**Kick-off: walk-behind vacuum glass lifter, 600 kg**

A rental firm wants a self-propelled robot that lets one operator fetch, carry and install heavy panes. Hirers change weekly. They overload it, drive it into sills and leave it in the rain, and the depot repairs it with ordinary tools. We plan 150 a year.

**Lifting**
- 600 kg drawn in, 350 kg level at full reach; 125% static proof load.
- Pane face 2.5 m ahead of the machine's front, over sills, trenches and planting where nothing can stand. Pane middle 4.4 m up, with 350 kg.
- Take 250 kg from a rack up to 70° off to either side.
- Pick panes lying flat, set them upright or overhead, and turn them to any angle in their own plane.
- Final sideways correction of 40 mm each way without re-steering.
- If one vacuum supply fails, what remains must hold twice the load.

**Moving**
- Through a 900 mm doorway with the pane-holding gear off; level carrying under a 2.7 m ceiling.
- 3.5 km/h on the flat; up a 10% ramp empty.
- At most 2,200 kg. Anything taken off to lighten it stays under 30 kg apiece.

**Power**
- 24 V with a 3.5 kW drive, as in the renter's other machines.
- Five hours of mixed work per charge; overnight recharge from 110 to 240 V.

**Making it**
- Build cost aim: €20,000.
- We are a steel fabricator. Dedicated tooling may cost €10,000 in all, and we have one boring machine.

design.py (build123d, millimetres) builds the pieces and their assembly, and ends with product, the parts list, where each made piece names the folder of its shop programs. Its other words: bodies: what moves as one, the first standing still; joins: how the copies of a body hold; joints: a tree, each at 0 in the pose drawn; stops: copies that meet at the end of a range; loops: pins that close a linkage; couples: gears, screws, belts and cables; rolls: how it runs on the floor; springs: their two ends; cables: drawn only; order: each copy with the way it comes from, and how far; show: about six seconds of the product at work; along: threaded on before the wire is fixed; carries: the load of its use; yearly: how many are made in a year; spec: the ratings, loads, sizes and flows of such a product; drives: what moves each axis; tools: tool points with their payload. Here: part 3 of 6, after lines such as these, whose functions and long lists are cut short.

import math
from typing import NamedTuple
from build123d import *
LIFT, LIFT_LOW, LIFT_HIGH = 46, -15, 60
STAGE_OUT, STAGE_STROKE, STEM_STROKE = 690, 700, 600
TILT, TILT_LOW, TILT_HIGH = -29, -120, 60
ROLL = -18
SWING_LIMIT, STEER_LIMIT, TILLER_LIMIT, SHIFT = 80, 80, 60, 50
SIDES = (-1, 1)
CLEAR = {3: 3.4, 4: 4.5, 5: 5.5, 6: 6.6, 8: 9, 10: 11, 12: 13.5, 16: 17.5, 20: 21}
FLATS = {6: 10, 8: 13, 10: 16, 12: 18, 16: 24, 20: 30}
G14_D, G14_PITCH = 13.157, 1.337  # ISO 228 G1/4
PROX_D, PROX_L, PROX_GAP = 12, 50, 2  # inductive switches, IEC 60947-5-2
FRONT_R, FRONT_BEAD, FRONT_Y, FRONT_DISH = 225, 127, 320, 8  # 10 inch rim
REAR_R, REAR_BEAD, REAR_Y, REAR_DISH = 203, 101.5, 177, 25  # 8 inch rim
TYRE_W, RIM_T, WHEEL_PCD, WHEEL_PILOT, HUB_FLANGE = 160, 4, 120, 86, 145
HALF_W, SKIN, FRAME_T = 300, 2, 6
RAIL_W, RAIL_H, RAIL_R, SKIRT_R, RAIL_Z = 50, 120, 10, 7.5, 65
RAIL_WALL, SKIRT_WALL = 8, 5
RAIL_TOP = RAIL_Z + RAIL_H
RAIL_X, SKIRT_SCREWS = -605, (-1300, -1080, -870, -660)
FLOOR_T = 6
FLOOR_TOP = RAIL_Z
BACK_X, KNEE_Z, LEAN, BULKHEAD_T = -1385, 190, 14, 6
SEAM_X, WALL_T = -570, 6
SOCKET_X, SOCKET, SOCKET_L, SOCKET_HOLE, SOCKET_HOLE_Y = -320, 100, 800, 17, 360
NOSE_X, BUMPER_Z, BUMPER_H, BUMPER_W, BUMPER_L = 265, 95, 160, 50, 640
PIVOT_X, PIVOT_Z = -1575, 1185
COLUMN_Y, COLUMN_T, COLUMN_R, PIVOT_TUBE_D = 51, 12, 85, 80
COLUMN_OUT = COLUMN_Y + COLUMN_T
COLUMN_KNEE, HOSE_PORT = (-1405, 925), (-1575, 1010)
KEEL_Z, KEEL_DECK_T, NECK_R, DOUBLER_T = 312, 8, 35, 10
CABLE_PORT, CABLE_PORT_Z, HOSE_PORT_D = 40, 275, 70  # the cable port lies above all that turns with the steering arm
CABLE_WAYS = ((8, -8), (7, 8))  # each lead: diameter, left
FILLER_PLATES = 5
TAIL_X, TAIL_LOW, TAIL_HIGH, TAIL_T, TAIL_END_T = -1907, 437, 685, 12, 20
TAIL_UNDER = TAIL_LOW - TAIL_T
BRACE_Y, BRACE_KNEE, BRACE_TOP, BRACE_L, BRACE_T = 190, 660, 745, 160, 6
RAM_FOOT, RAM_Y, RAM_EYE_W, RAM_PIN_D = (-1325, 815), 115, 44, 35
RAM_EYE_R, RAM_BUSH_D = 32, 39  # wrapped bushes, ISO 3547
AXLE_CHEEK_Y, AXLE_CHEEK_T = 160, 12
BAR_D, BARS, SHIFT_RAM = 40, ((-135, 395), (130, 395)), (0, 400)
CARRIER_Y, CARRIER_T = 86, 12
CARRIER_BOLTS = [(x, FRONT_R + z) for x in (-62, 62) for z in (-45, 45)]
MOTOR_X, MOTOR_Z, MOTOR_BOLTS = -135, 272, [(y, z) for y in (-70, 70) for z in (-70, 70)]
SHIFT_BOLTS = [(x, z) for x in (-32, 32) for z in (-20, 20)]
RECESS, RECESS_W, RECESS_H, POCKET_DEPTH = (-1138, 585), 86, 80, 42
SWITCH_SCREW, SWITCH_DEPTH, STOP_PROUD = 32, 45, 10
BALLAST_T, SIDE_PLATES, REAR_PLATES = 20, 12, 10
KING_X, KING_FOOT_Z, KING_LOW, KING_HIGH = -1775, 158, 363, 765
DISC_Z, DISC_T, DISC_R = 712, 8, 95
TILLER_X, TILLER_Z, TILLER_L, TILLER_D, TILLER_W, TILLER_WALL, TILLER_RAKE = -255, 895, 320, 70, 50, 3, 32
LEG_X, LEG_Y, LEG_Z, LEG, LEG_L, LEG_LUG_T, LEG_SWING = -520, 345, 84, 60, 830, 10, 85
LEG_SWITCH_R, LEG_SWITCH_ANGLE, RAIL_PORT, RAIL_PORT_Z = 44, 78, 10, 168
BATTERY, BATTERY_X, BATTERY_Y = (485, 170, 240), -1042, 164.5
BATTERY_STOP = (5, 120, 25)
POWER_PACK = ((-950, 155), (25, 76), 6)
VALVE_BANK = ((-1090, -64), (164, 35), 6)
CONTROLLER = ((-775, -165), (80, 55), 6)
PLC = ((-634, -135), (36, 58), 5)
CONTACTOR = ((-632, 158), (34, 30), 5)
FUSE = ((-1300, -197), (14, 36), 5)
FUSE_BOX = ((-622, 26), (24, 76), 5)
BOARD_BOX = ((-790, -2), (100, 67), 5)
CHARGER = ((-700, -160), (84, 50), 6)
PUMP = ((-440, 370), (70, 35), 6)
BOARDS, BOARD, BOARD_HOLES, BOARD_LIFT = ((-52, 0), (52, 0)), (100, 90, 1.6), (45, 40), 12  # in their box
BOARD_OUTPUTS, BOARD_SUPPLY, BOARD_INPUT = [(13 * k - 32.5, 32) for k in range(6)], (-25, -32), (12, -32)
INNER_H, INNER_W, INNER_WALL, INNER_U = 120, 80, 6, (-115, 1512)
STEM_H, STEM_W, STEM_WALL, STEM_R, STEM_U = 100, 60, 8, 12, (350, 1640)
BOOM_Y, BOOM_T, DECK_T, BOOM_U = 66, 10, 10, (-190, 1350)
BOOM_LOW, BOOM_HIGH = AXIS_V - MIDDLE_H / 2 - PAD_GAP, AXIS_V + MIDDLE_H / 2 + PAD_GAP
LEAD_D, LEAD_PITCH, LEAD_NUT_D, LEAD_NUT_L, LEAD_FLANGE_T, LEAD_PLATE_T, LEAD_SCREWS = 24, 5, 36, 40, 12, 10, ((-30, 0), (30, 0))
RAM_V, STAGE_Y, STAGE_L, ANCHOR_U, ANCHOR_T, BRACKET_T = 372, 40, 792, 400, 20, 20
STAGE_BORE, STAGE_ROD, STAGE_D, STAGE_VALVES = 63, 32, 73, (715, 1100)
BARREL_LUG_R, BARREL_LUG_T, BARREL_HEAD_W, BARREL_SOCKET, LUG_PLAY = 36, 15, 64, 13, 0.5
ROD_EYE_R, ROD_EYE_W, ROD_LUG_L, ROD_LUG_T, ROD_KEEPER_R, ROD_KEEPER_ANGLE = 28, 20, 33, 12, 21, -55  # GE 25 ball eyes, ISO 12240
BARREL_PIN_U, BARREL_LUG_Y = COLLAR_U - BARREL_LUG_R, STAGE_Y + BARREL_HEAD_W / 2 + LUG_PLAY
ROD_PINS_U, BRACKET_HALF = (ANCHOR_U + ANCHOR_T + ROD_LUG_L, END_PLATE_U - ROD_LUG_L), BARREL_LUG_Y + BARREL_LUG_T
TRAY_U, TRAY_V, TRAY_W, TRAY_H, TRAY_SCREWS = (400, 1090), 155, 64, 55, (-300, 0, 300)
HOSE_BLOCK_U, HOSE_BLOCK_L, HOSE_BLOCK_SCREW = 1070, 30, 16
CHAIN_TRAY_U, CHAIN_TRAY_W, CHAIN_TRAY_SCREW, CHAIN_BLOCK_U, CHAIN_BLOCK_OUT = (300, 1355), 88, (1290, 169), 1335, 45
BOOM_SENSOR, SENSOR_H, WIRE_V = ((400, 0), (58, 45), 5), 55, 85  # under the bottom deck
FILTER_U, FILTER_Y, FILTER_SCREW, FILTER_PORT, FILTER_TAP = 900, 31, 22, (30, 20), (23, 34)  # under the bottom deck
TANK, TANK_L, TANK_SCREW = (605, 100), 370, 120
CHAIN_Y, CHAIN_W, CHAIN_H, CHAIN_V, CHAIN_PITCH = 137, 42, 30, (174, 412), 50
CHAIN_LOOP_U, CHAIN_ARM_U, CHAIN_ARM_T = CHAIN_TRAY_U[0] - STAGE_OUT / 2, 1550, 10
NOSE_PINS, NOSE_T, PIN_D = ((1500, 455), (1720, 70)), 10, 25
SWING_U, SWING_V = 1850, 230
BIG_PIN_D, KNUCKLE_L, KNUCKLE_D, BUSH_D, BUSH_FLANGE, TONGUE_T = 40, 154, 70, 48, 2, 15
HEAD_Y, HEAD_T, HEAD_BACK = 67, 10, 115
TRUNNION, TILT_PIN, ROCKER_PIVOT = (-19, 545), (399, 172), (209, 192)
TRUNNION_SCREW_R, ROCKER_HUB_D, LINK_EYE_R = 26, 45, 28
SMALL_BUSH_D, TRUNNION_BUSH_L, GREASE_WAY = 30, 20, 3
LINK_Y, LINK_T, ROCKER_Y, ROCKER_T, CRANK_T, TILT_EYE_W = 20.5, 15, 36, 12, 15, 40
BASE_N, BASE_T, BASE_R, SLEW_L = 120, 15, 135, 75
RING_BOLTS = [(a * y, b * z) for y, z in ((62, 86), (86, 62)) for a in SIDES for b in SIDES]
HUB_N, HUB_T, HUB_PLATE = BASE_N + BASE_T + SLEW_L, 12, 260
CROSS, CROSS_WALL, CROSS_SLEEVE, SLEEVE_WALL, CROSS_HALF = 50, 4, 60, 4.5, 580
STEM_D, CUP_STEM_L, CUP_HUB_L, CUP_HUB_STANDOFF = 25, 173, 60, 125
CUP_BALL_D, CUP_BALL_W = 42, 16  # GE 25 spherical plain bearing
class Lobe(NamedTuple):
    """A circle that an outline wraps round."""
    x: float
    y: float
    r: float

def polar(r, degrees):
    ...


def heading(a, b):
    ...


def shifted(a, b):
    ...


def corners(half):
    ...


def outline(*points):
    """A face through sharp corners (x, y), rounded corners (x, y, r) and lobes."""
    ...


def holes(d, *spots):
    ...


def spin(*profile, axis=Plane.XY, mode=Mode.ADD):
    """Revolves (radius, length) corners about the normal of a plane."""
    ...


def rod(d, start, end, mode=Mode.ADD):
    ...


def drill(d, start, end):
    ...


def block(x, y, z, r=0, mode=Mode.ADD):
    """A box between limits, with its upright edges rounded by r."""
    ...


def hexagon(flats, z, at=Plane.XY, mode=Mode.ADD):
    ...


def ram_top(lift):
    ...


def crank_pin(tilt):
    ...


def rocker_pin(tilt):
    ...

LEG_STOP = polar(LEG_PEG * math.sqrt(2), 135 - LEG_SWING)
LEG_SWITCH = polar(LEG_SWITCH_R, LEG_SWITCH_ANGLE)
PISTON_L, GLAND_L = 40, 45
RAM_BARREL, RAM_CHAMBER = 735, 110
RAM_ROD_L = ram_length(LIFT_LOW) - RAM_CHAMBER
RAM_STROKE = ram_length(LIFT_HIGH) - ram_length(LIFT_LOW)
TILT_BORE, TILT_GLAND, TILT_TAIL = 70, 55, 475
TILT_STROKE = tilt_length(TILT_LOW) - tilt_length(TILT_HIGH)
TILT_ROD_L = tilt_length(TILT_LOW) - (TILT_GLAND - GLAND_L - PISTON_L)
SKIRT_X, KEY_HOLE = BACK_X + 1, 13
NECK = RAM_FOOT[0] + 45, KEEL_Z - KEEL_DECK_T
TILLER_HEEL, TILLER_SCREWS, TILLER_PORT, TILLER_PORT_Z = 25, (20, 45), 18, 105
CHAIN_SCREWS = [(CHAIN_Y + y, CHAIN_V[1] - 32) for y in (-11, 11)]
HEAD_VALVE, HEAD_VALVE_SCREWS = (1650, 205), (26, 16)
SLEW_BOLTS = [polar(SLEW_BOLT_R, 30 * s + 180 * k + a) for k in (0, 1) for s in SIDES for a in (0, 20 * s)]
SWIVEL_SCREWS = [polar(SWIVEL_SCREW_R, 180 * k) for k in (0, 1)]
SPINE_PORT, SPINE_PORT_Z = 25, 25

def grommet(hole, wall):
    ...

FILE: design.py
PROX_TAIL = 6


def make_proximity_switch():
    """Its face is at z = 0"""
    return turned((0, 0), (PROX_D / 2, 0), (PROX_D / 2, PROX_L), (4.5, PROX_L), (4, PROX_L + PROX_TAIL), (0, PROX_L + PROX_TAIL))


def make_switch_nut():  # ISO 4035
    with BuildPart() as part:
        hexagon(FLATS[PROX_D], (0, 6))
        drill(PROX_D, (0, 0, 0), (0, 0, 6))
    return part.part


def make_cable_grommet():
    """Its floor grips the leads to the tiller and the remote, and takes a pull off their terminals."""
    with BuildPart() as part:
        add(grommet(CABLE_PORT, 8))
        with BuildSketch(Plane.XY.offset(-9.5)):
            Circle(CABLE_PORT / 2 - 1)
            for d, left in CABLE_WAYS:
                holes(d, (left, 0))
        extrude(amount=3)
    return part.part


def make_hose_grommet():
    return grommet(HOSE_PORT_D, COLUMN_T)


def make_spine_grommet():
    return grommet(SPINE_PORT, SLEEVE_WALL)


# ================================================================ bought: wheels, bearings, axle
RIM_WELL = 12


def rim_bed(bead):
    return [(bead, 44), (bead - RIM_WELL, 34)]


def tyre(r, bead, solid=False):
    half, seat, grooves, lugs = TYRE_W / 2, 65, (-36, 0, 36), 36
    tread = [p for z in grooves for p in ((r, z - 3), (r - 6, z - 2), (r - 6, z + 2), (r, z + 3))]
    wall = [(bead, seat), (bead + 18, seat), (bead + 30, half, 25), (r - 2, half, 18)]
    inside = rim_bed(bead) if solid else [(bead, seat - 12), (bead + 30, half - 12), (r - 30, half - 12), (r - 18, half - 30)]
    with BuildPart() as part:
        spin(*[(p[0], -p[1], *p[2:]) for p in wall], *tread, *wall[::-1], *inside, *[(a, -b) for a, b in inside[::-1]])
        for s in SIDES:
            with BuildSketch(Plane.YZ.offset(r - 7), mode=Mode.PRIVATE) as groove:
                add(outline(*[(y + w, s * z) for w, row in ((-3, 1), (3, -1)) for y, z in ((-4, 4), (6, 20), (-5, 36), (4, 52), (0, 84))[::row]]))
            cut = extrude(groove.sketch, 10, dir=(1, 0, 0), mode=Mode.PRIVATE)
            with PolarLocations(0, lugs, (s + 1) * 90 / lugs):
                add(cut, mode=Mode.SUBTRACT)
    return part.part


def rim(bead, dish, valve=True):
    well, seat, lip = bead - RIM_WELL, 65, bead + 17
    outside = [(lip, seat + 6), (lip, seat), (bead, seat), *rim_bed(bead)]
    inside = [(lip - 4, seat + 6), (lip - 6, seat + 4), (bead - 3, seat + 4), (bead - 3, 46), (well - 3, 36)]
    with BuildPart() as part:
        spin(*outside, *[(r, -z) for r, z in outside[::-1]], *[(r, -z) for r, z in inside], (well - 3, dish - 8), (76, dish), (WHEEL_PILOT / 2, dish), (WHEEL_PILOT / 2, dish + RIM_T),
             (77, dish + RIM_T), (well - 3, dish - 3), *inside[::-1])
        with Locations((0, 0, dish + RIM_T)), PolarLocations(WHEEL_PCD / 2, 5):
            Hole(CLEAR[12] / 2, RIM_T)
        if valve:
            rod(8, (*polar(well, 36), 38), (*polar(well - 14, 36), 62))
    return part.part


def make_front_tyre():
    """Solid rubber, cured on its rim"""
    return tyre(FRONT_R, FRONT_BEAD, solid=True)


def make_rear_tyre():
    """Drawn all round at its radius under load; the room over it takes the ETRTO size 150/75-8, 425 across when new and 434 in service"""
    return tyre(REAR_R, REAR_BEAD)


def make_front_rim():
    return rim(FRONT_BEAD, FRONT_DISH, valve=False)


def make_rear_rim():
    return rim(REAR_BEAD, REAR_DISH)


def turned(*profile):
    with BuildPart() as part:
        spin(*profile)
    return part.part


def make_wheel_bearing_inner():  # 6207: 35 x 72 x 17
    return turned((17.5, 1), (18.5, 0), (23.5, 0), (23.5, 4.95), (21.45, 4.95), (21.45, 12.05), (23.5, 12.05), (23.5, 17), (18.5, 17), (17.5, 16))


def make_wheel_bearing_outer():
    return turned((23.55, 0.5), (31, 0.5), (31, 0), (35, 0), (36, 1), (36, 16), (35, 17), (31, 17), (31, 16.5), (23.55, 16.5), (23.55, 12), (21.5, 12), (21.5, 5), (23.55, 5))


def make_kingpin_cone():  # 32010: 50 x 80 x 20
    return turned((25, 1), (26, 0), (33, 0), (36.95, 4.5), (33.95, 20), (26, 20), (25, 19))


def make_kingpin_cup():
    return turned((37, 4.5), (40, 4.5), (40, 19), (39, 20), (34, 20))


def make_kingpin_seal():  # 70 x 80 x 5
    return turned((35, 0), (40, 0), (40, 5), (39, 5), (39, 1.5), (35, 1.5))


def make_kingpin_nut():  # KMK9
    with BuildPart() as part:
        spin((22.5, 0), (28, 0), (32.5, 2.5), (32.5, 13), (22.5, 13))
        with PolarLocations(32.5, 4):
            Box(5, 6, 30, mode=Mode.SUBTRACT)
    return part.part


def make_hub_cap():
    return turned((0, 22), (20, 22), (34, 6), (34, 2), (38, 2), (38, 0), (36.3, 0), (36.3, -10), (33, -10), (31, 6), (19, 20), (0, 20))


def make_cup_ball():
    """GE 25: 25 x 42 x 20; the ball and its outer ring are drawn as one"""
    r, ball, outer = STEM_D / 2, 14.6, CUP_BALL_D / 2
    return turned((r, -2), (ball, -2), (ball, 0), (outer, 0), (outer, CUP_BALL_W - 0.6), (outer - 0.6, CUP_BALL_W), (ball, CUP_BALL_W), (ball, CUP_BALL_W + 2), (r, CUP_BALL_W + 2))


# The hand stage's lead screw, along Z from the inner boom's tail: 120 turns draw the stem out, with under 8 N m
LEAD_NUT_Z, LEAD_BEARING_L, LEAD_THRUST = STEM_U[0] - LEAD_PLATE_T - INNER_U[0], 35, (17, 12, 22)


def lead_flange(screw_d):
    with BuildSketch(mode=Mode.PRIVATE) as oval:
        add(outline(Lobe(*LEAD_SCREWS[0], 9), Lobe(0, -1, 22), Lobe(*LEAD_SCREWS[1], 9), Lobe(0, 1, 22)))
        holes(screw_d, *LEAD_SCREWS)
    return oval.sketch


def make_screw_spindle():
    """Hexagon, journal with its thrust collar, and the thread between two stop collars."""
    r, stop, (collar, low, high) = LEAD_D / 2, 16, LEAD_THRUST
    back, front = LEAD_NUT_Z - LEAD_FLANGE_T, LEAD_NUT_Z + LEAD_NUT_L + STEM_STROKE
    with BuildPart() as part:
        spin((0, -13), (10, -13), (10, low), (collar, low), (collar, high), (10, high), (10, LEAD_BEARING_L + 1), (r, LEAD_BEARING_L + 1), (r, back - 10), (stop, back - 10), (stop, back), (r, back),
             (r, front), (stop, front), (stop, front + 9), (stop - 1, front + 10), (0, front + 10))
        hexagon(19, (-35, -13))
    return part.part


def make_screw_bearing():
    collar, low, high = LEAD_THRUST
    with BuildPart() as part:
        extrude(lead_flange(8), LEAD_FLANGE_T)
        rod(42, (0, 0, 0), (0, 0, LEAD_BEARING_L))
        drill(20.1, (0, 0, 0), (0, 0, LEAD_BEARING_L))
        drill(2 * collar + 0.1, (0, 0, low - 0.05), (0, 0, high + 0.05))
    return part.part


def make_screw_nut():
    with BuildPart() as part:
        extrude(lead_flange(CLEAR[8]), -LEAD_FLANGE_T)
        rod(LEAD_NUT_D, (0, 0, 0), (0, 0, LEAD_NUT_L))
        drill(LEAD_D + 0.1, (0, 0, -LEAD_FLANGE_T), (0, 0, LEAD_NUT_L))
    return part.part


SIDE_GEAR_R, PINION_R = 36, 10.5


def make_transaxle():
    end = FRONT_Y - 20
    with BuildPart() as part:
        rod(220, (0, -CARRIER_Y, 0), (0, CARRIER_Y, 0))
        block((MOTOR_X, -40), (-85, 85), (MOTOR_Z - FRONT_R - 85, MOTOR_Z - FRONT_R + 85), 6)
        rod(70, (0, -end, 0), (0, end, 0))
        for s in SIDES:
            drill(32.1, (0, 0, 0), (0, s * end, 0))
            drill(2 * SIDE_GEAR_R + 1, (0, 0, 0), (0, s * 30.2, 0))
            for x, z in CARRIER_BOLTS:
                drill(12, (x, s * CARRIER_Y, z - FRONT_R), (x, s * (CARRIER_Y - 24), z - FRONT_R))
        for y, z in MOTOR_BOLTS:
            drill(8, (MOTOR_X, y, MOTOR_Z - FRONT_R + z), (MOTOR_X + 20, y, MOTOR_Z - FRONT_R + z))
        drill(110, (MOTOR_X, 0, MOTOR_Z - FRONT_R), (MOTOR_X + 6, 0, MOTOR_Z - FRONT_R))
        drill(36.1, (MOTOR_X, 0, MOTOR_Z - FRONT_R), (MOTOR_X + 45.1, 0, MOTOR_Z - FRONT_R))
        drill(2 * PINION_R + 0.1, (MOTOR_X, 0, MOTOR_Z - FRONT_R), (25.1, 0, MOTOR_Z - FRONT_R))
    return part.part


def motor_shaft(play, mode):
    with BuildSketch(Plane.XY.offset(-35 - play), mode=Mode.PRIVATE) as section:
        Circle(12 + play)
        with Locations((20 + play, 0)):
            Rectangle(20, 30, mode=Mode.SUBTRACT)
    extrude(section.sketch, 30 + play, mode=mode)


def make_transaxle_input():
    with BuildPart() as part:
        spin((0, -6.5), (18, -6.5), (18, -45), (PINION_R, -45), (PINION_R, MOTOR_X - 25), (0, MOTOR_X - 25))
        motor_shaft(0.02, Mode.SUBTRACT)
    return part.part


def make_half_shaft():
    face, pilot = FRONT_Y + FRONT_DISH, WHEEL_PILOT / 2 - 0.1
    with BuildPart() as part:
        spin((0, 0.5), (SIDE_GEAR_R, 0.5), (SIDE_GEAR_R, 30), (16, 30), (16, FRONT_Y - 19.8), (30, FRONT_Y - 19.8), (30, face - 12), (HUB_FLANGE / 2, face - 12), (HUB_FLANGE / 2, face), (pilot, face), (pilot, face + 8),
             (26, face + 10), (24, face + 30), (0, face + 30))
        with Locations((0, 0, face)), PolarLocations(WHEEL_PCD / 2, 5):
            Hole(6, 12)
    return part.part


def make_traction_motor():
    """With its spring-applied brake and speed sensor at the tail"""
    with BuildPart() as part:
        block((-85, 85), (-85, 85), (0, 12), 10)
        spin((0, -5), (54.9, -5), (54.9, 0), (80, 0), (80, 250), (74, 260), (64, 260), (64, 305), (25, 305), (25, 320), (0, 320))
        block((70, 105), (-40, 40), (120, 220), 4)
        for spot in MOTOR_BOLTS:
            drill(CLEAR[8], (*spot, 0), (*spot, 12))
        drill(24.1, (0, 0, -5), (0, 0, 310))
        drill(101, (0, 0, 39.8), (0, 0, 220.2))
    return part.part


def make_traction_rotor():
    with BuildPart() as part:
        spin((0, -5), (12, -5), (12, 40), (50, 40), (50, 220), (12, 220), (12, 309), (0, 309))
        motor_shaft(0, Mode.ADD)
    return part.part


# ================================================================ bought: cylinders, along X
def chamber(bore, rod_d, start, end, gland, y=0):
    drill(bore, (start, y, 0), (end, y, 0))
    drill(rod_d + 0.1, (end, y, 0), (gland, y, 0))


def eye(bore, outside, width):
    rod(outside, (0, -width / 2, 0), (0, width / 2, 0))
    drill(bore, (0, -width / 2, 0), (0, width / 2, 0))


def piston_rod(bore, rod_d, length, start):
    rod(rod_d, (-start, 0, 0), (-length, 0, 0))
    rod(bore - 0.1, (PISTON_L - length, 0, 0), (-length, 0, 0))


def holding_valve(length, width, high):
    """A block with two counterbalance cartridges and two hose ports."""
    with BuildPart() as part:
        block((-length / 2, length / 2), (-width / 2, width / 2), (0, high), 3)
        for s in SIDES:
            hexagon(22, (high, high + 14), Plane.XY.shift_origin((s * length / 4, 0, 0)))
            rod(12, (s * length / 4, 0, high), (s * length / 4, 0, high + 24))
            hexagon(17, (0, 14), Plane((-length / 2, s * width / 4, high / 2), z_dir=(-1, 0, 0)))
    return part.part


VALVE_SEAT = 42


def make_ram_valve():
    return holding_valve(90, 46, 36)


def lift_eye():
    """Bored for its bush, and tapped underneath for a grease nipple."""
    eye(RAM_BUSH_D, 2 * RAM_EYE_R, RAM_EYE_W)
    drill(6, (0, 0, 0), (0, 0, -RAM_EYE_R))


def make_lift_bush():
    """The cylinder comes with one in each eye, its hole under the nipple"""
    with BuildPart() as part:
        eye(RAM_PIN_D, RAM_BUSH_D, RAM_EYE_W)
        drill(GREASE_WAY, (0, 0, 0), (0, 0, -RAM_BUSH_D))
    return part.part


def make_lift_barrel():
    with BuildPart() as part:
        block((20, 50), (-RAM_EYE_W / 2, RAM_EYE_W / 2), (-24, 24))
        lift_eye()
        spin((0, 45), (34, 45), (38, 49), (38, RAM_BARREL - 45), (41, RAM_BARREL - 45), (41, RAM_BARREL - 3), (38, RAM_BARREL), (0, RAM_BARREL), axis=Plane.YZ)
        block((290, 370), (-18, 18), (30, VALVE_SEAT))
        block((655, 685), (-12, 12), (30, 60))
        rod(12, (376, 0, 51), (660, 0, 51))
        chamber(63, 35, RAM_CHAMBER, RAM_CHAMBER + PISTON_L + RAM_STROKE, RAM_BARREL)
    return part.part


def make_lift_rod():
    with BuildPart() as part:
        piston_rod(63, 35, RAM_ROD_L, 22)
        lift_eye()
    return part.part


STAGE_NECK, STAGE_CHAMBER = BARREL_LUG_R + 2, (BARREL_LUG_R + 7, BARREL_LUG_R + 7 + PISTON_L + STAGE_STROKE)

def stage_tube(side, valve_u, far):
    """The barrel behind its pin, toward +x or -x, with the seat of its valve and the pipe from there to its far port."""
    valve, port = side * (BARREL_PIN_U - valve_u), side * far
    rod(STAGE_D, (side * STAGE_NECK, 0, 0), (side * STAGE_L, 0, 0))
    block((valve - 40, valve + 40), (-18, 18), (30, VALVE_SEAT))
    block((port - 12, port + 12), (-12, 12), (30, VALVE_SEAT + 8))
    rod(10, (valve + math.copysign(46, port - valve), 0, VALVE_SEAT + 1), (port, 0, VALVE_SEAT + 1))


def make_first_stage_barrel():
    """Pinned by its base to the middle section; its rod points back."""
    near, far = STAGE_CHAMBER
    with BuildPart() as part:
        block((18, STAGE_NECK), (-BARREL_HEAD_W / 2, BARREL_HEAD_W / 2), (-17, 17))
        eye(PIN_D, 56, BARREL_HEAD_W)
        stage_tube(1, STAGE_VALVES[0], near + 12)
        rod(46, (STAGE_L, 0, 0), (far + GLAND_L, 0, 0))
        chamber(STAGE_BORE, STAGE_ROD, near, far, far + GLAND_L)
    return part.part


def make_second_stage_barrel():
    """Hangs on the middle section by two sockets in its gland; its rod points forward."""
    (near, far), half, nose = STAGE_CHAMBER, BARREL_HEAD_W / 2, 28
    with BuildPart() as part:
        block((-STAGE_NECK, nose), (-half, half), (-half, half), 4)
        stage_tube(-1, STAGE_VALVES[1], far - 12)
        for s in SIDES:
            drill(PIN_D, (0, s * half, 0), (0, s * (half - BARREL_SOCKET), 0))
        chamber(STAGE_BORE, STAGE_ROD, -far, -near, nose)
    return part.part


def stage_rod(length):
    """The eye and its ball are drawn as one"""
    with BuildPart() as part:
        piston_rod(STAGE_BORE, STAGE_ROD, length, ROD_LUG_L)
        block((-ROD_LUG_L, -20), (-7.5, 7.5), (-14, 14))
        eye(PIN_D, 2 * ROD_EYE_R, 15)
        eye(PIN_D, 32, ROD_EYE_W)
    return part.part


def make_first_stage_rod():
    return stage_rod(BARREL_PIN_U - ROD_PINS_U[0] - STAGE_CHAMBER[0])


def make_second_stage_rod():
    return stage_rod(ROD_PINS_U[1] - BARREL_PIN_U + STAGE_CHAMBER[1])


def stud_rod(bore, rod_d, length, thread, stud):
    with BuildPart() as part:
        piston_rod(bore, rod_d, length, 0)
        rod(thread, (0, 0, 0), (stud, 0, 0))
    return part.part


def make_tilt_barrel():
    with BuildPart() as part:
        spin((0, -TILT_TAIL), (38, -TILT_TAIL), (41, 3 - TILT_TAIL), (41, TILT_GLAND - 3), (38, TILT_GLAND), (0, TILT_GLAND), axis=Plane.YZ)
        block((-28, 28), (0.5 - HEAD_Y, HEAD_Y - 0.5), (-46, 46), 8)
        block((-170, -90), (-18, 18), (30, VALVE_SEAT))
        for s in SIDES:
            drill(SMALL_BUSH_D, (0, s * HEAD_Y, 0), (0, s * (HEAD_Y - 0.5 - TRUNNION_BUSH_L), 0))
            drill(PIN_D + 2, (0, s * HEAD_Y, 0), (0, s * (HEAD_Y - 2.5 - TRUNNION_BUSH_L), 0))
        chamber(TILT_BORE, 35, TILT_GLAND - GLAND_L - PISTON_L - TILT_STROKE, TILT_GLAND - GLAND_L, TILT_GLAND)
    return part.part


def make_trunnion_bush():
    """The cylinder comes with one in each socket"""
    r, seat = PIN_D / 2, SMALL_BUSH_D / 2
    return turned((r + 0.5, 0), (seat, 0), (seat, -TRUNNION_BUSH_L), (r, -TRUNNION_BUSH_L), (r, -0.5))


def make_tilt_rod():
    """The bush in its eye is not drawn"""
    with BuildPart() as part:
        piston_rod(TILT_BORE, 35, TILT_ROD_L, 18)
        eye(PIN_D, 2 * LINK_EYE_R, TILT_EYE_W)
        drill(6, (0, 0, 0), (0, 0, LINK_EYE_R))
    return part.part


SHIFT_FACE, SHIFT_BARREL = AXLE_CHEEK_Y + AXLE_CHEEK_T, 190


def make_shift_barrel():
    with BuildPart() as part:
        block((-8, 0), (-42, 42), (-30, 30))
        rod(50, (0, 0, 0), (SHIFT_BARREL, 0, 0))
        chamber(40, 25, 15, 15 + PISTON_L + 2 * SHIFT, SHIFT_BARREL)
        for a, b in SHIFT_BOLTS:
            drill(CLEAR[8], (-8, a, b), (0, a, b))
    return part.part


def make_shift_rod():
    return stud_rod(40, 25, SHIFT_FACE + CARRIER_Y - 10 - 15 - SHIFT, 16, 32)


# ================================================================ bought: rotation and vacuum
RING_T, WORM, SLEW_MOTOR_D = 20, (130, 27), 60


def make_slewing_drive():
    """Housing with the worm and, in line with it, its hydraulic motor; the cups' knobs pass 7 over that at their innermost setting."""
    top, (x, z) = SLEW_L - RING_T - 0.3, WORM
    with BuildPart() as part:
        spin((25, 0), (116, 0), (120, 4), (120, top), (96, top), (96, 22), (78, 22), (78, top), (25, top))
        rod(2 * z, (x, -95, z), (x, 95, z))
        block((100, x), (-70, 70), (0, 2 * z))
        rod(SLEW_MOTOR_D, (x, -138, z), (x, -240, z))
        rod(44, (x, -95, z), (x, -140, z))
        for spot in SLEW_BOLTS:
            drill(10, (*spot, 0), (*spot, 20))
    return part.part


def make_slewing_ring():
    with BuildPart() as part:
        spin((78.05, 22.1), (95.95, 22.1), (95.95, SLEW_L - RING_T), (122, SLEW_L - RING_T), (122, SLEW_L), (30, SLEW_L), (30, SLEW_L - RING_T), (78.05, SLEW_L - RING_T))
        for spot in RING_BOLTS:
            drill(10, (*spot, SLEW_L), (*spot, SLEW_L - RING_T))
    return part.part


def make_swivel_body():
    with BuildPart() as part:
        spin((0, -BASE_T - 30), (22, -BASE_T - 30), (22, -BASE_T - 8), (41, -BASE_T - 8), (41, -BASE_T), (24.5, -BASE_T), (24.5, SLEW_L - 1), (16, SLEW_L - 1), (16, 20.1), (19.1, 20.1), (19.1, 10), (0, 10))
        for spot in SWIVEL_SCREWS:
            drill(CLEAR[6], (*spot, -BASE_T - 8), (*spot, -BASE_T))
    return part.part


SWIVEL_END = SLEW_L + HUB_T + 20


def make_swivel_spindle():
    with BuildPart() as part:
        spin((0, 10.2), (19, 10.2), (19, 20), (15.95, 20), (15.95, SLEW_L - 0.8), (20, SLEW_L - 0.8), (20, SWIVEL_END), (0, SWIVEL_END))
        for s in SIDES:
            block((s * 17, s * 25), (-25, 25), (SLEW_L - 0.8, SWIVEL_END), mode=Mode.SUBTRACT)
    return part.part


PUMP_PORT, PUMP_PORT_HALF, PUMP_BARB, PORT_THREAD = (110, 0, 84), 11, 92, 11


def make_vacuum_pump():
    """Foot, crankcase, diaphragm head with its four screws, motor, and the non-return valve with a port for the switch on the tank's side"""
    x, _, z = PUMP_PORT
    with BuildPart() as part:
        foot(PUMP, 3)
        block((15, 75), (-26, 26), (3, 72), 5)
        rod(56, (-85, 0, 36), (15, 0, 36))
        spin((0, 72), (38, 72), (38, 92), (34, 96), (0, 96), axis=Plane.XY.shift_origin((45, 0, 0)))
        for a, b in corners((22, 22)):
            rod(8, (45 + a, b, 90), (45 + a, b, 99))
        block((78, x), (-PUMP_PORT_HALF, PUMP_PORT_HALF), (z - PUMP_PORT_HALF, z + PUMP_PORT_HALF))
        drill(G14_D, PUMP_PORT, (x - PORT_THREAD, 0, z))
    return part.part


def make_vacuum_filter():
    """Between tank and cups: filter with water trap, the valve that opens the cups to the tank or to the air, and past both a tapping for gauge and switch"""
    (reach, high), (x, z) = FILTER_PORT, FILTER_TAP
    with BuildPart() as part:
        block((-14, 14), (-FILTER_SCREW - 8, FILTER_SCREW + 8), (0, 4), 4)
        block((-16, 16), (-15, 15), (4, 36))
        hexagon(28, (36, 62))
        rod(22, (0, 0, 62), (0, 0, 72))
        rod(13, (-reach, 0, high), (reach, 0, high))
        rod(10, (x, 0, high), (x, 0, z))
        for s in SIDES:
            drill(CLEAR[6], (0, s * FILTER_SCREW, 0), (0, s * FILTER_SCREW, 4))
    return part.part


TANK_D, TANK_STANDOFF = 76, 46


def make_vacuum_tank():
    """Two feet; each is reached by a hole through its boss."""
    half, r = TANK_L / 2, TANK_D / 2
    with BuildPart() as part:
        spin((0, -half), (r, -half, 8), (r, half, 8), (0, half), axis=Plane.YZ.shift_origin((0, 0, TANK_STANDOFF)))
        spin((0, 3 - half), (r - 3, 3 - half, 6), (r - 3, half - 3, 6), (0, half - 3), axis=Plane.YZ.shift_origin((0, 0, TANK_STANDOFF)), mode=Mode.SUBTRACT)
        for s in SIDES:
            rod(24, (s * TANK_SCREW, 0, 0), (s * TANK_SCREW, 0, TANK_STANDOFF + r - 1))
            drill(16, (s * TANK_SCREW, 0, 6), (s * TANK_SCREW, 0, TANK_STANDOFF + r))
            drill(CLEAR[8], (s * TANK_SCREW, 0, 0), (s * TANK_SCREW, 0, 6))
    return part.part


PORT_DEPTH = 9


def port_stub():
    rod(G14_D, (0, 0, 0), (0, 0, -PORT_DEPTH))
    hexagon(17, (0, 8))


def make_vacuum_gauge():
    with BuildPart() as part:
        port_stub()
        rod(10, (0, 0, 8), (0, 0, 16))
        spin((0, -12), (25, -12), (25, 12), (26, 12), (26, 16), (23, 16), (23, 14), (0, 14), axis=Plane.XZ.shift_origin((0, 0, 38)))
    return part.part


def make_vacuum_switch():
    with BuildPart() as part:
        port_stub()
        rod(26, (0, 0, 8), (0, 0, 40))
        block((-24, 24), (-9, 9), (40, 64), 2)
    return part.part


COUPLING_OUT, COUPLING_L = 66, 105


def make_quick_coupling():
    with BuildPart() as part:
        port_stub()
        rod(14, (0, 0, 8), (0, 0, COUPLING_OUT + 7))
        spin((0, 0), (7, 0), (7, 22), (12, 24), (12, 68), (9, 70), (9, 90), (6, 92), (6, COUPLING_L), (0, COUPLING_L), axis=Plane.XZ.shift_origin((0, 0, COUPLING_OUT)))
    return part.part


ELBOW_H, ELBOW_L = 14, 26


def make_hose_elbow():
    with BuildPart() as part:
        port_stub()
        rod(14, (0, 0, 8), (0, 0, ELBOW_H + 7))
        rod(11, (0, 0, ELBOW_H), (ELBOW_L, 0, ELBOW_H))
    return part.part


def make_cup_cock():
    """An elbow with a lever that shuts off a cup which is not on the pane."""
    with BuildPart() as part:
        add(make_hose_elbow())
        block((-5, 20), (-3, 3), (ELBOW_H + 7, ELBOW_H + 12), 2)
    return part.part


KNOB_SHANK = 65


def make_star_knob():
    with BuildPart() as part:
        rod(10, (0, 0, 0), (0, 0, KNOB_SHANK))
        rod(20, (0, 0, KNOB_SHANK), (0, 0, KNOB_SHANK + 12))
        with BuildSketch(Plane.XY.offset(KNOB_SHANK + 12)):
            Circle(24)
            holes(16, *[polar(27, 60 * k) for k in range(6)])
        extrude(amount=12)
    return part.part


def make_tube_plug():
    with BuildPart() as part:
        block((-CROSS / 2, CROSS / 2), (-CROSS / 2, CROSS / 2), (0, 4), 8)
        block((4 - CROSS / 2, CROSS / 2 - 4), (4 - CROSS / 2, CROSS / 2 - 4), (-14, 0), 4)
        block((6 - CROSS / 2, CROSS / 2 - 6), (6 - CROSS / 2, CROSS / 2 - 6), (-14, 0), 2, Mode.SUBTRACT)
    return part.part


# ================================================================ bought: power and control
FOOT_T = 5


def foot(unit, t=FOOT_T):
    _, (a, b), thread = unit
    block((-a - 9, a + 9), (-b - 9, b + 9), (0, t), 5)
    for spot in corners((a, b)):
        drill(CLEAR[thread], (*spot, 0), (*spot, t))


def make_battery_pad():
    """Foam strip, 10 thick when free"""
    with BuildPart() as part:
        Box(30, BATTERY[1] - 10, KEEL_Z - FLOOR_TOP - BATTERY[2], align=(Align.CENTER, Align.CENTER, Align.MAX))
    return part.part


POST_X, POST_H, POST_THREAD, BATTERY_PLUG = 205, 16, 12, (32, 44, 20)


def make_battery():
    length, width, high = BATTERY
    with BuildPart() as part:
        block((-length / 2, length / 2), (-width / 2, width / 2), (0, high), 10)
        for s in SIDES:
            rod(22, (s * POST_X, 0, high), (s * POST_X, 0, high + POST_H))
            drill(8, (s * POST_X, 0, high + POST_H), (s * POST_X, 0, high + POST_H - POST_THREAD))  # M8 terminals
    return part.part


def make_battery_plug():
    """Screwed to its post on the bench, which it covers; the lead plugs in by hand once the battery is home."""
    length, width, high = BATTERY_PLUG
    with BuildPart() as part:
        block((-length / 2, length / 2), (-width / 2, width / 2), (0, high), 5)
        rod(8, (0, 0, 0), (0, 0, 2 - POST_THREAD))
    return part.part


PACK_AXIS = 100


def make_pump_block():
    with BuildPart() as part:
        foot(POWER_PACK)
        block((-34, 34), (-64, 64), (FOOT_T, PACK_AXIS + 64), 3)
        hexagon(24, (PACK_AXIS + 64, PACK_AXIS + 90))
        rod(30, (0, 42, PACK_AXIS + 64), (0, 42, PACK_AXIS + 100))  # hand pump, with the socket for its lever
        rod(20, (0, 22, PACK_AXIS + 106), (0, 82, PACK_AXIS + 106))
    return part.part


def make_pump_motor():
    with BuildPart() as part:
        spin((0, 34), (62, 34), (62, 50), (57, 50), (57, 235), (50, 250), (0, 250), axis=Plane.YZ.shift_origin((0, 0, PACK_AXIS)))
        rod(44, (150, 0, PACK_AXIS + 50), (150, 0, PACK_AXIS + 110))
    return part.part


def make_oil_tank():
    axis = Plane.YZ.shift_origin((0, 0, PACK_AXIS))
    with BuildPart() as part:
        spin((0, -34), (60, -34), (88, -52, 10), (88, -330, 25), (0, -330), axis=axis)
        rod(44, (-270, 0, PACK_AXIS + 80), (-270, 0, PACK_AXIS + 120))
        spin((0, -37), (58, -37), (85, -54), (85, -305), (65, -327), (0, -327), axis=axis, mode=Mode.SUBTRACT)
    return part.part


VALVE_PITCH, VALVE_W, VALVE_L, VALVE_Y, COIL_D, COIL_Z = 50, 46, 215, -36, 44, 95  # ISO 4401-03
BANK_HALF, FLOW_VALVE = (152, 71), (205, -56, 40)


def make_valve_bank():
    """Six CETOP 3 valves, each with two coils and a hand override, on one manifold; the proportional flow valve at its inlet sets the speed of all."""
    (a, b), (tip, y, z) = BANK_HALF, FLOW_VALVE
    with BuildPart() as part:
        foot(VALVE_BANK)
        block((-a, a), (-b, b), (0, 70))
        for k in range(6):
            x = (k - 2.5) * VALVE_PITCH
            block((x - VALVE_W / 2, x + VALVE_W / 2), (VALVE_Y - 36, VALVE_Y + 36), (70, 120), 3)
            rod(COIL_D, (x, VALVE_Y - VALVE_L / 2, COIL_Z), (x, VALVE_Y + VALVE_L / 2, COIL_Z))
        rod(26, (a, y, z), (tip, y, z))
    return part.part


def boxed(unit, high, inset=(9, -6)):
    a, b = unit[1]
    foot(unit)
    block((inset[0] - a, a - inset[0]), (inset[1] - b, b - inset[1]), (FOOT_T, high), 6)


def make_traction_controller():
    with BuildPart() as part:
        boxed(CONTROLLER, 55)
        for k in range(5):
            rod(16, (-52 + 26 * k, 25, 55), (-52 + 26 * k, 25, 70))
        block((-25, 25), (-50, -25), (55, 70), 3)
    return part.part


def make_plc():
    with BuildPart() as part:
        boxed(PLC, 38, (-6, 9))
        block((-16, 16), (-49, 49), (38, 50), 3)
    return part.part


BOX_HALF, BOX_H, BOX_WALL, LID_T, LID_SCREWS, BOX_WAY_Z = (118, 60), 55, 3, 4, corners((111, 53)), 42
BOX_WAYS = [(middle[0] + x, 1, 5) for middle in BOARDS for x, _ in BOARD_OUTPUTS] + [(middle[0] + x, -1, 6) for middle in BOARDS for x, _ in (BOARD_SUPPLY, BOARD_INPUT)]  # along, side, diameter
BOARD_SCREWS = [shifted(middle, c) for middle in BOARDS for c in corners(BOARD_HOLES)]


def make_board_box():
    """Each lead passes a membrane entry in a side wall."""
    (a, b), inner = BOX_HALF, [half - BOX_WALL for half in BOX_HALF]
    with BuildPart() as part:
        foot(BOARD_BOX)
        block((-a, a), (-b, b), (0, BOX_H), 6)
        block((-inner[0], inner[0]), (-inner[1], inner[1]), (FOOT_T, BOX_H), 3, Mode.SUBTRACT)
        for spots, boss, d, high in ((LID_SCREWS, 12, 5, BOX_H), (BOARD_SCREWS, 7, 3, BOARD_LIFT)):
            for spot in spots:
                rod(boss, (*spot, FOOT_T), (*spot, high))
                drill(d, (*spot, high), (*spot, high - 10))
        for x, s, d in BOX_WAYS:
            drill(d, (x, s * inner[1], BOX_WAY_Z), (x, s * b, BOX_WAY_Z))
    return part.part


def make_box_lid():
    a, b = BOX_HALF
    with BuildPart() as part:
        block((-a, a), (-b, b), (0, LID_T), 6)
        for spot in LID_SCREWS:
            drill(CLEAR[5], (*spot, 0), (*spot, LID_T))
    return part.part


def make_boom_sensor():
    """Its draw wire gives the length of all three stages, its pendulum the boom's angle."""
    out = BOOM_SENSOR[1][0] - 9, 0, BOOM_LOW - DECK_T - WIRE_V
    with BuildPart() as part:
        boxed(BOOM_SENSOR, SENSOR_H)
        rod(14, out, Vector(out) + Vector(16, 0, 0))
    return part.part


STUD_X, STUD_TOP, STUD_THREAD, TAP_BAR, TAP_FUSE = 16, 98, 15, 3, (-32, 24)


def make_contactor():
    with BuildPart() as part:
        foot(CONTACTOR)
        rod(56, (0, 0, FOOT_T), (0, 0, 80))
        for s in SIDES:
            rod(14, (s * STUD_X, 0, 80), (s * STUD_X, 0, STUD_TOP))
            drill(8, (s * STUD_X, 0, STUD_TOP), (s * STUD_X, 0, STUD_TOP - STUD_THREAD))
    return part.part


def make_terminal_fuse():
    """Its bar is bolted on a power terminal, so that a thin lead has its own fuse from its very start."""
    y, high = TAP_FUSE
    with BuildPart() as part:
        block((-10, 10), (y - 10, 10), (0, TAP_BAR), 3)
        block((-10, 10), (y - 10, y + 10), (TAP_BAR, high - 9), 3)
        rod(12, (0, y, high - 9), (0, y, high))
        drill(CLEAR[8], (0, 0, 0), (0, 0, TAP_BAR))
    return part.part


def make_main_fuse():
    with BuildPart() as part:
        boxed(FUSE, 32, (-4, 8))
        for s in SIDES:
            rod(12, (0, s * 18, 32), (0, s * 18, 46))
    return part.part


FUSE_BOX_H = 45


def make_fuse_box():
    with BuildPart() as part:
        boxed(FUSE_BOX, FUSE_BOX_H, (-8, 8))
    return part.part


def make_charger():
    with BuildPart() as part:
        boxed(CHARGER, 62)
        for k in range(9):
            block((-72, 72), (12 * k - 49.5, 12 * k - 46.5), (62, 76))
    return part.part


def switch_body():
    block((-40, 40), (-24, 24), (-10, 0), 8)
    rod(46, (0, 0, -10), (0, 0, -SWITCH_DEPTH))
    for s in SIDES:
        drill(5, (s * SWITCH_SCREW, 0, 0), (s * SWITCH_SCREW, 0, -10))


def make_isolator():
    with BuildPart() as part:
        switch_body()
        rod(24, (0, 0, 0), (0, 0, 14))
        block((-19, 19), (-5, 5), (14, 38), 3)
    return part.part


def make_stop_button():
    """Its mushroom stands out of the panel, where a palm can strike it."""
    top = POCKET_DEPTH + FRAME_T + SKIN + STOP_PROUD
    with BuildPart() as part:
        switch_body()
        spin((0, 0), (14, 0), (14, top - 14), (20, top - 12), (20, top - 3, 3), (0, top))
    return part.part


def make_alarm():
    with BuildPart() as part:
        rod(6, (0, 0, 0), (0, 0, -7))
        spin((0, 0), (20, 0), (20, 25), (18, 25), (17, 55, 12), (0, 55))
    return part.part


def make_remote():
    with BuildPart() as part:
        block((-34, 34), (-95, 95), (0, 42), 14)
        for a in SIDES:
            for k in range(6):
                rod(16, (a * 14, 22 * k - 75, 42), (a * 14, 22 * k - 75, 46))
        rod(32, (0, 68, 42), (0, 68, 60))
    return part.part


# ================================================================ bought: tiller head and hose gear
RAKED = Rot(0, -TILLER_RAKE, 0)
GRIP_D, GRIP_TOP = 30, 225


def grip_path(side):
    with BuildLine() as grip:
        FilletPolyline((0, side * 20, 75), (0, side * 175, 120), (0, side * 175, GRIP_TOP - 20), (0, side * 20, GRIP_TOP - 20), radius=36)
    return RAKED * grip.wire()


SPIGOT_Y, SPIGOT_PLAY = TILLER_WALL - TILLER_W / 2, 3


def make_tiller_head():
    """Its spigot is loose in the tube; two screws draw it to the right wall."""
    half = (TILLER_D - SPIGOT_PLAY) / 2 - TILLER_WALL
    with BuildPart() as part:
        block((-half, half), (SPIGOT_Y, -SPIGOT_Y - SPIGOT_PLAY), (-60, 0), 4)
        block((-38, 38), (-30, 30), (0, 22), 10)
        with BuildSketch(Plane.XY.offset(22)):
            RectangleRounded(76, 60, 10)
        for high, deep, wide in ((80, 70, 84), (170, 84, 104), (240, 66, 96)):
            with BuildSketch(Plane(RAKED * Pos(8, 0, high))):
                RectangleRounded(deep, wide, 18)
        loft(ruled=True)
        for s in SIDES:
            path = grip_path(s)
            sweep(Face(Wire.make_circle(GRIP_D / 2, Plane(path @ 0, z_dir=path % 0))), path)
        for below in TILLER_SCREWS:
            drill(8, (0, SPIGOT_Y, -below), (0, SPIGOT_Y + 16, -below))
    return part.part


def make_belly_button():
    with BuildPart() as part:
        with BuildSketch(Plane.XZ):
            add(outline((-24, 240), (40, 240), (36, 274, 20), (-24, 268, 14)))
        extrude(amount=42, both=True)
    return part.part


def make_throttle():
    with BuildPart() as part:
        with BuildSketch():
            add(outline(Lobe(0, 0, 13), Lobe(26, 4, 7), Lobe(0, 3, 13), Lobe(-26, 4, 7)))
        extrude(amount=22)
    return part.part


CHAIN_END_U = CHAIN_ARM_U + CHAIN_ARM_T
CHAIN_JOINTS = range(CHAIN_END_U - 19, round(CHAIN_LOOP_U), -CHAIN_PITCH)


def make_drag_chain():
    """The moving run as one length; the part that rolls is among the cables"""
    high, half, side, band, link = CHAIN_V[1], CHAIN_H / 2, CHAIN_W / 2, 4, 26
    with BuildPart() as part:
        for s in SIDES:
            block((CHAIN_JOINTS[-1], CHAIN_JOINTS[0]), sorted((s * side, s * (side - band))), (high - half + 4, high + half - 4))
        with Locations(*[(u, 0, high) for u in CHAIN_JOINTS]):
            Box(link, CHAIN_W, CHAIN_H)
            Box(link, CHAIN_W - 2 * band, CHAIN_H - 6, mode=Mode.SUBTRACT)
        block((CHAIN_JOINTS[0], CHAIN_END_U + 6), (-side, side), (high - half, high - half + 3))
        block((CHAIN_END_U, CHAIN_END_U + 6), (-side, side), (high - 42, high - half))
        for y, v in CHAIN_SCREWS:
            drill(CLEAR[6], (CHAIN_END_U, y - CHAIN_Y, v), (CHAIN_END_U + 6, y - CHAIN_Y, v))
    return part.part


BUNDLE_D, CLAMP_AXIS = 32, 19


def make_hose_clamp():
    with BuildPart() as part:
        block((-12, 12), (0, 40), (0, 2))
        rod(2 * CLAMP_AXIS, (-12, 0, CLAMP_AXIS), (12, 0, CLAMP_AXIS))
        drill(BUNDLE_D + 2, (-12, 0, CLAMP_AXIS), (12, 0, CLAMP_AXIS))
        drill(CLEAR[6], (0, 30, 0), (0, 30, 2))
    return part.part


def hose_block(width):
    """Junction between the fixed and the rolling hoses"""
    with BuildPart() as part:
        block((-HOSE_BLOCK_L / 2, HOSE_BLOCK_L / 2), (-width / 2, width / 2), (0, 50))
        for s in SIDES:
            drill(6, (0, s * HOSE_BLOCK_SCREW, 0), (0, s * HOSE_BLOCK_SCREW, 14))
    return part.part


def make_hose_block():
    return hose_block(TRAY_W - 8)


def make_chain_block():
    return hose_block(2 * (CHAIN_TRAY_W - 4 - CHAIN_BLOCK_OUT))


PLUG_D, PLUG_L, PLUG_OUT = 30, 55, 24


def make_plug_clip():
    with BuildPart() as part:
        with BuildSketch():
            add(outline((-12, 0), (12, 0), Lobe(0, PLUG_OUT, PLUG_D / 2 + 1.5)))
            holes(PLUG_D, (0, PLUG_OUT))
            with Locations((0, 2)):
                Rectangle(18, 50, align=(Align.CENTER, Align.MIN), mode=Mode.SUBTRACT)
        extrude(amount=8, both=True)
        drill(CLEAR[5], (0, 0, 0), (0, 2, 0))
    return part.part


def make_mains_plug():
    return turned((0, -12), (PLUG_D / 2, -12), (PLUG_D / 2, 8), (PLUG_D / 2 + 2, 8), (PLUG_D / 2 + 2, 14), (12, 26), (7, 30), (6, PLUG_L), (0, PLUG_L))


COUPLER_H = 42


def make_head_valve():
    """Block of quick couplings at which the rotation motor's hoses part."""
    with BuildPart() as part:
        block((-36, 36), (-25, 25), (0, COUPLER_H), 3)
        for spot in corners(HEAD_VALVE_SCREWS):
            drill(CLEAR[6], (*spot, 0), (*spot, COUPLER_H))
        for b in SIDES:
            spin((0, -95), (7, -95), (7, -75), (11, -73), (11, -36), (0, -36), axis=Plane.YZ.shift_origin((0, b * 12.5, 24)))
    return part.part


# ================================================================ layout: every copy, with the link that carries it
LAYOUT = {}
WORLD, FLIP = Location(), Rot(180, 0, 0)
UPRIGHT, ACROSS, ALONG = Plane.XZ.location, Plane.YZ.location, Rot(0, 90, 0)


def fit(link, piece, *places):
    """Puts copies of a piece on a link and gives their names."""
    rows = LAYOUT.setdefault(piece, [])
    rows += [(link, place) for place in places]
    return [f"{piece}-{k + 1}" for k in range(len(rows) - len(places), len(rows))]


def placed(piece, shape):
    return [place * shape for _, place in LAYOUT[piece]]


def where(copy):
    piece, _, number = copy.rpartition("-")
    return LAYOUT[piece][int(number) - 1][1]


def out(side, x, y, z):
    """A place on the right (-1) or left (1), its Z pointing outward."""
    return Pos(x, side * y, z) * Rot(-90 * side, 0, 0)


def outer(side, x, y, z):
    """The same, with its Y up on both sides."""
    return Pos(x, side * y, z) * Rot(0, 0, 90 + 90 * side) * UPRIGHT


def pair(inner, t, frame=WORLD):
    """Right and left plates that stand with their inner faces so far from the middle."""
    return [frame * Pos(0, y, 0) * UPRIGHT for y in (-inner, inner + t)]


def aimed(at, degrees):
    return Pos(at[0], 0, at[1]) * Rot(0, -degrees, 0)


def point(frame, x=0, y=0, z=0):
    return [round(v, 3) for v in (frame * Pos(x, y, z)).position]


def way(frame, x=0, y=0, z=0):
    return [round(v, 6) + 0.0 for v in (frame * Pos(x, y, z)).position - frame.position]


def pinned(link, piece, cap, at, grip):
    """A headed pin centred on a place, with its cap and screw."""
    tip = at * Pos(0, 0, -grip / 2) * FLIP
    return fit(link, piece, at * Pos(0, 0, grip / 2)), fit(link, cap, tip), fit(link, "Button screw M10x20", tip * Pos(0, 0, 5))


def bolted(link, bolt, nut, places, grip):
    return fit(link, bolt, *[p * Pos(0, 0, grip / 2) for p in places]), fit(link, nut, *[p * FLIP * Pos(0, 0, grip / 2) for p in places])


def greased(link, tubes, outside, length):
    return fit(link, "Grease nipple", *[where(tube) * Pos(-outside / 2, 0, length / 2) * Rot(0, -90, 0) for tube in tubes])


def sensing(link, face, seat):
    """An inductive switch in a tapped plate, and its lock nut so far behind its face."""
    return fit(link, "Proximity switch", face), fit(link, "Switch nut", face * Pos(0, 0, seat))


def footed(piece, unit, frame, screw, t=FOOT_T, link="chassis"):
    return fit(link, piece, frame), fit(link, screw, *[frame * Pos(*c, t) for c in corners(unit[1])])


NAMED = {-1: "right", 1: "left"}
SLOPE = Pos(BACK_X, 0, KNEE_Z) * Rot(0, -LEAN, 0)
KING = Pos(KING_X, 0, 0)
TILLER = KING * Pos(TILLER_X, 0, TILLER_Z)
BOOM = aimed((PIVOT_X, PIVOT_Z), LIFT)
SLID = BOOM * Pos(STAGE_OUT, 0, 0)
HEAD = SLID * Pos(SWING_U, 0, 0)
TILTED = HEAD * aimed(TILT_PIN, TILT)
ROTOR = TILTED * Rot(ROLL, 0, 0)
ROCKER = HEAD * aimed(ROCKER_PIVOT, heading(ROCKER_PIVOT, rocker_pin(TILT)))
LINK = HEAD * aimed(rocker_pin(TILT), heading(rocker_pin(TILT), crank_pin(TILT)))
TILT_RAM = HEAD * aimed(TRUNNION, heading(TRUNNION, rocker_pin(TILT)))
RAMS = {s: Pos(0, s * RAM_Y, 0) * aimed(RAM_FOOT, heading(RAM_FOOT, ram_top(LIFT))) for s in SIDES}
LEGS = {s: Pos(LEG_X, s * LEG_Y, 0) * Rot(0, 0, s * (180 - LEG_SWING)) for s in SIDES}

# ---------------------------------------------------------------- chassis weldment
floor = fit("chassis", "Floor", Pos(0, 0, FLOOR_TOP - FLOOR_T))
RAIL_LINES = [Pos(0, s * (HALF_W - RAIL_W / 2), RAIL_Z + RAIL_H / 2) for s in SIDES]
rails = fit("chassis", "Side rail", *[line * Pos(RAIL_X, 0, 0) * ALONG for line in RAIL_LINES])
bulkhead = fit("chassis", "Bulkhead", SLOPE * Pos(-BULKHEAD_T, 0, 0) * ACROSS)
cheeks = fit("chassis", "Column cheek", *pair(COLUMN_Y, COLUMN_T))
doublers = fit("chassis", "Neck doubler", *pair(COLUMN_OUT, DOUBLER_T))
fillers = fit("chassis", "Tail filler", *[Pos(0, BALLAST_T * (k + 1) - COLUMN_Y, 0) * UPRIGHT for k in range(FILLER_PLATES)])
COLUMN_BACK = Pos(PIVOT_X - COLUMN_R + 8, 0, TAIL_HIGH + TAIL_T) * ACROSS
column_back = fit("chassis", "Column back", COLUMN_BACK)
column_grommets = fit("chassis", "Cable grommet", COLUMN_BACK * Pos(0, CABLE_PORT_Z, 0) * FLIP) + fit("chassis", "Hose grommet", *[out(s, HOSE_PORT[0], COLUMN_OUT, HOSE_PORT[1]) for s in SIDES])
column_front = fit("chassis", "Column front", Pos(COLUMN_KNEE[0] - 22, 0, COLUMN_KNEE[1] + 10) * Rot(0, -17, 0) * ACROSS)
GUSSET = SLOPE * Pos(BRACE_L - BRACE_T, 0, 0)
gussets = fit("chassis", "Brace gusset", GUSSET * Pos(BRACE_T, 0, 0) * Rot(0, 0, 180) * ACROSS, GUSSET * ACROSS)
brace_covers = fit("chassis", "Brace cover", *[SLOPE * outer(s, (BRACE_L - BRACE_T) / 2, BRACE_Y - 5, 0) for s in SIDES])
tail_top = fit("chassis", "Tail top", KING * Pos(0, 0, TAIL_HIGH))
tail_bottom = fit("chassis", "Tail bottom", KING * Pos(0, 0, TAIL_UNDER))
tail_end = fit("chassis", "Tail end", Pos(TAIL_X, 0, 0) * ACROSS)
steering_tube = fit("chassis", "Steering tube", KING * Pos(0, 0, KING_LOW))
steering_disc = fit("chassis", "Steering disc", KING * Pos(0, 0, DISC_Z))
pivot_tube = fit("chassis", "Pivot tube", Pos(PIVOT_X, COLUMN_OUT, PIVOT_Z) * UPRIGHT)
RAM_TUBE_HALF = RAM_Y - RAM_EYE_W / 2 - 0.5
foot_tube = fit("chassis", "Ram tube", Pos(RAM_FOOT[0], RAM_TUBE_HALF, RAM_FOOT[1]) * UPRIGHT)
cross_wall = fit("chassis", "Cross wall", Pos(SEAM_X - WALL_T, 0, 0) * ACROSS)
socket_tube = fit("chassis", "Socket tube", Pos(SOCKET_X, SOCKET_L / 2, RAIL_TOP - SOCKET / 2) * UPRIGHT)
axle_cheeks = fit("chassis", "Axle cheek", *pair(AXLE_CHEEK_Y, AXLE_CHEEK_T))
BUMPER = Pos(NOSE_X + BUMPER_W / 2, 0, BUMPER_Z + BUMPER_H / 2)
bumper = fit("chassis", "Bumper", BUMPER * Pos(0, BUMPER_L / 2, 0) * UPRIGHT)
bumper_caps = fit("chassis", "Bumper cap", *pair(BUMPER_L / 2, 6, BUMPER))
FRAME_Y = HALF_W - SKIN - FRAME_T
side_frames = fit("chassis", "Side frame", *pair(FRAME_Y, FRAME_T))
POCKETS = [outer(s, RECESS[0], FRAME_Y - POCKET_DEPTH, RECESS[1]) for s in SIDES]
pockets = fit("chassis", "Switch pocket", *POCKETS)
battery_stops = fit("chassis", "Battery stop", *[Pos(BATTERY_X + a, b, FLOOR_TOP + BATTERY_STOP[2] / 2) * UPRIGHT for a, b in corners(((BATTERY[0] + BATTERY_STOP[0] + 1) / 2, BATTERY_Y))])
battery_stops += fit("chassis", "Battery stop", *[Pos(BATTERY_X, s * (BATTERY_Y - (BATTERY[1] + BATTERY_STOP[0] + 1) / 2), FLOOR_TOP + BATTERY_STOP[2] / 2) * Rot(0, 0, 90) * UPRIGHT for s in SIDES])
keel_deck = fit("chassis", "Keel deck", Pos(0, 0, NECK[1]))
LUG_Z = (LEG_Z - 1 - LEG_LUG_T, LEG_Z + LEG + 1)
leg_lugs = {s: fit("chassis", "Leg lug", *[Pos(LEG_X, s * LEG_Y, z) * (WORLD if s > 0 else Pos(0, 0, LEG_LUG_T) * FLIP) for z in LUG_Z]) for s in SIDES}
leg_pegs = fit("chassis", "Leg peg", *[Pos(LEG_X + LEG_STOP[0], s * (LEG_Y + LEG_STOP[1]), LUG_Z[0]) for s in SIDES])
LEG_SWITCHES = [Pos(LEG_X + LEG_SWITCH[0], s * (LEG_Y + LEG_SWITCH[1]), LUG_Z[1]) for s in SIDES]
leg_switches = [sensing("chassis", face, LEG_LUG_T) for face in LEG_SWITCHES]
rail_grommets = fit("chassis", "Rail grommet", *[line * out(s, LEG_X + LEG_SWITCH[0], RAIL_W / 2, RAIL_PORT_Z - RAIL_Z - RAIL_H / 2) for line in RAIL_LINES for s in SIDES])
skirts = fit("chassis", "Skirt", *[line * Pos(SKIRT_X, 0, 0) * ALONG for line in RAIL_LINES])
skirt_screws = fit("chassis", "Button screw M6x12", *[line * Pos(x, 0, SKIRT_WALL - RAIL_H / 2) for line in RAIL_LINES for x in SKIRT_SCREWS])
leg_rests = fit("chassis", "Leg rest", *[Pos(-1100, s * (HALF_W + LEG_Y - LEG / 2) / 2, LEG_Z + LEG / 2) for s in SIDES])

# ---------------------------------------------------------------- side shift and front axle
shift_bars = fit("chassis", "Shift bar", *[Pos(x, SHIFT_FACE, z) * UPRIGHT for x, z in BARS])
bar_caps = fit("chassis", "Big cap", *[out(s, x, SHIFT_FACE, z) for x, z in BARS for s in SIDES])
bar_screws = fit("chassis", "Button screw M10x20", *[out(s, x, SHIFT_FACE + 5, z) for x, z in BARS for s in SIDES])
SHIFT_LINE = Pos(SHIFT_RAM[0], 0, SHIFT_RAM[1]) * Rot(0, 0, 90)
shift_barrel = fit("chassis", "Shift barrel", SHIFT_LINE * Pos(-SHIFT_FACE, 0, 0))
shift_screws = fit("chassis", "Button screw M8x20", *[out(-1, SHIFT_RAM[0] + x, SHIFT_FACE + 8, SHIFT_RAM[1] + z) for x, z in SHIFT_BOLTS])
shift_rod = fit("carrier", "Shift rod", SHIFT_LINE * Pos(CARRIER_Y - 10, 0, 0))

shift_pad = fit("carrier", "Shift pad", out(1, SHIFT_RAM[0], CARRIER_Y - 10, SHIFT_RAM[1]))
shift_nut = fit("carrier", "Lock nut M16", out(1, SHIFT_RAM[0], CARRIER_Y, SHIFT_RAM[1]))
carrier_plates = fit("carrier", "Carrier plate", *pair(CARRIER_Y, CARRIER_T))
SLEEVE_HALF = AXLE_CHEEK_Y - SHIFT - BUSH_FLANGE
shift_sleeves = fit("carrier", "Shift sleeve", *[Pos(x, SLEEVE_HALF, z) * UPRIGHT for x, z in BARS])
shift_nipples = greased("carrier", shift_sleeves, KNUCKLE_D, 2 * SLEEVE_HALF)
shift_bushes = fit("carrier", "Big bush", *[out(s, x, SLEEVE_HALF, z) for x, z in BARS for s in SIDES])
transaxle = fit("carrier", "Transaxle", Pos(0, 0, FRONT_R))
axle_bolts = fit("carrier", "Hex bolt M12x30", *[out(s, x, CARRIER_Y + CARRIER_T, z) for x, z in CARRIER_BOLTS for s in SIDES])
MOTOR = Pos(MOTOR_X, 0, MOTOR_Z) * Rot(0, -90, 0)
motor = fit("carrier", "Traction motor", MOTOR) + fit("traction rotor", "Traction rotor", MOTOR)
axle_input = fit("traction rotor", "Transaxle input", MOTOR)
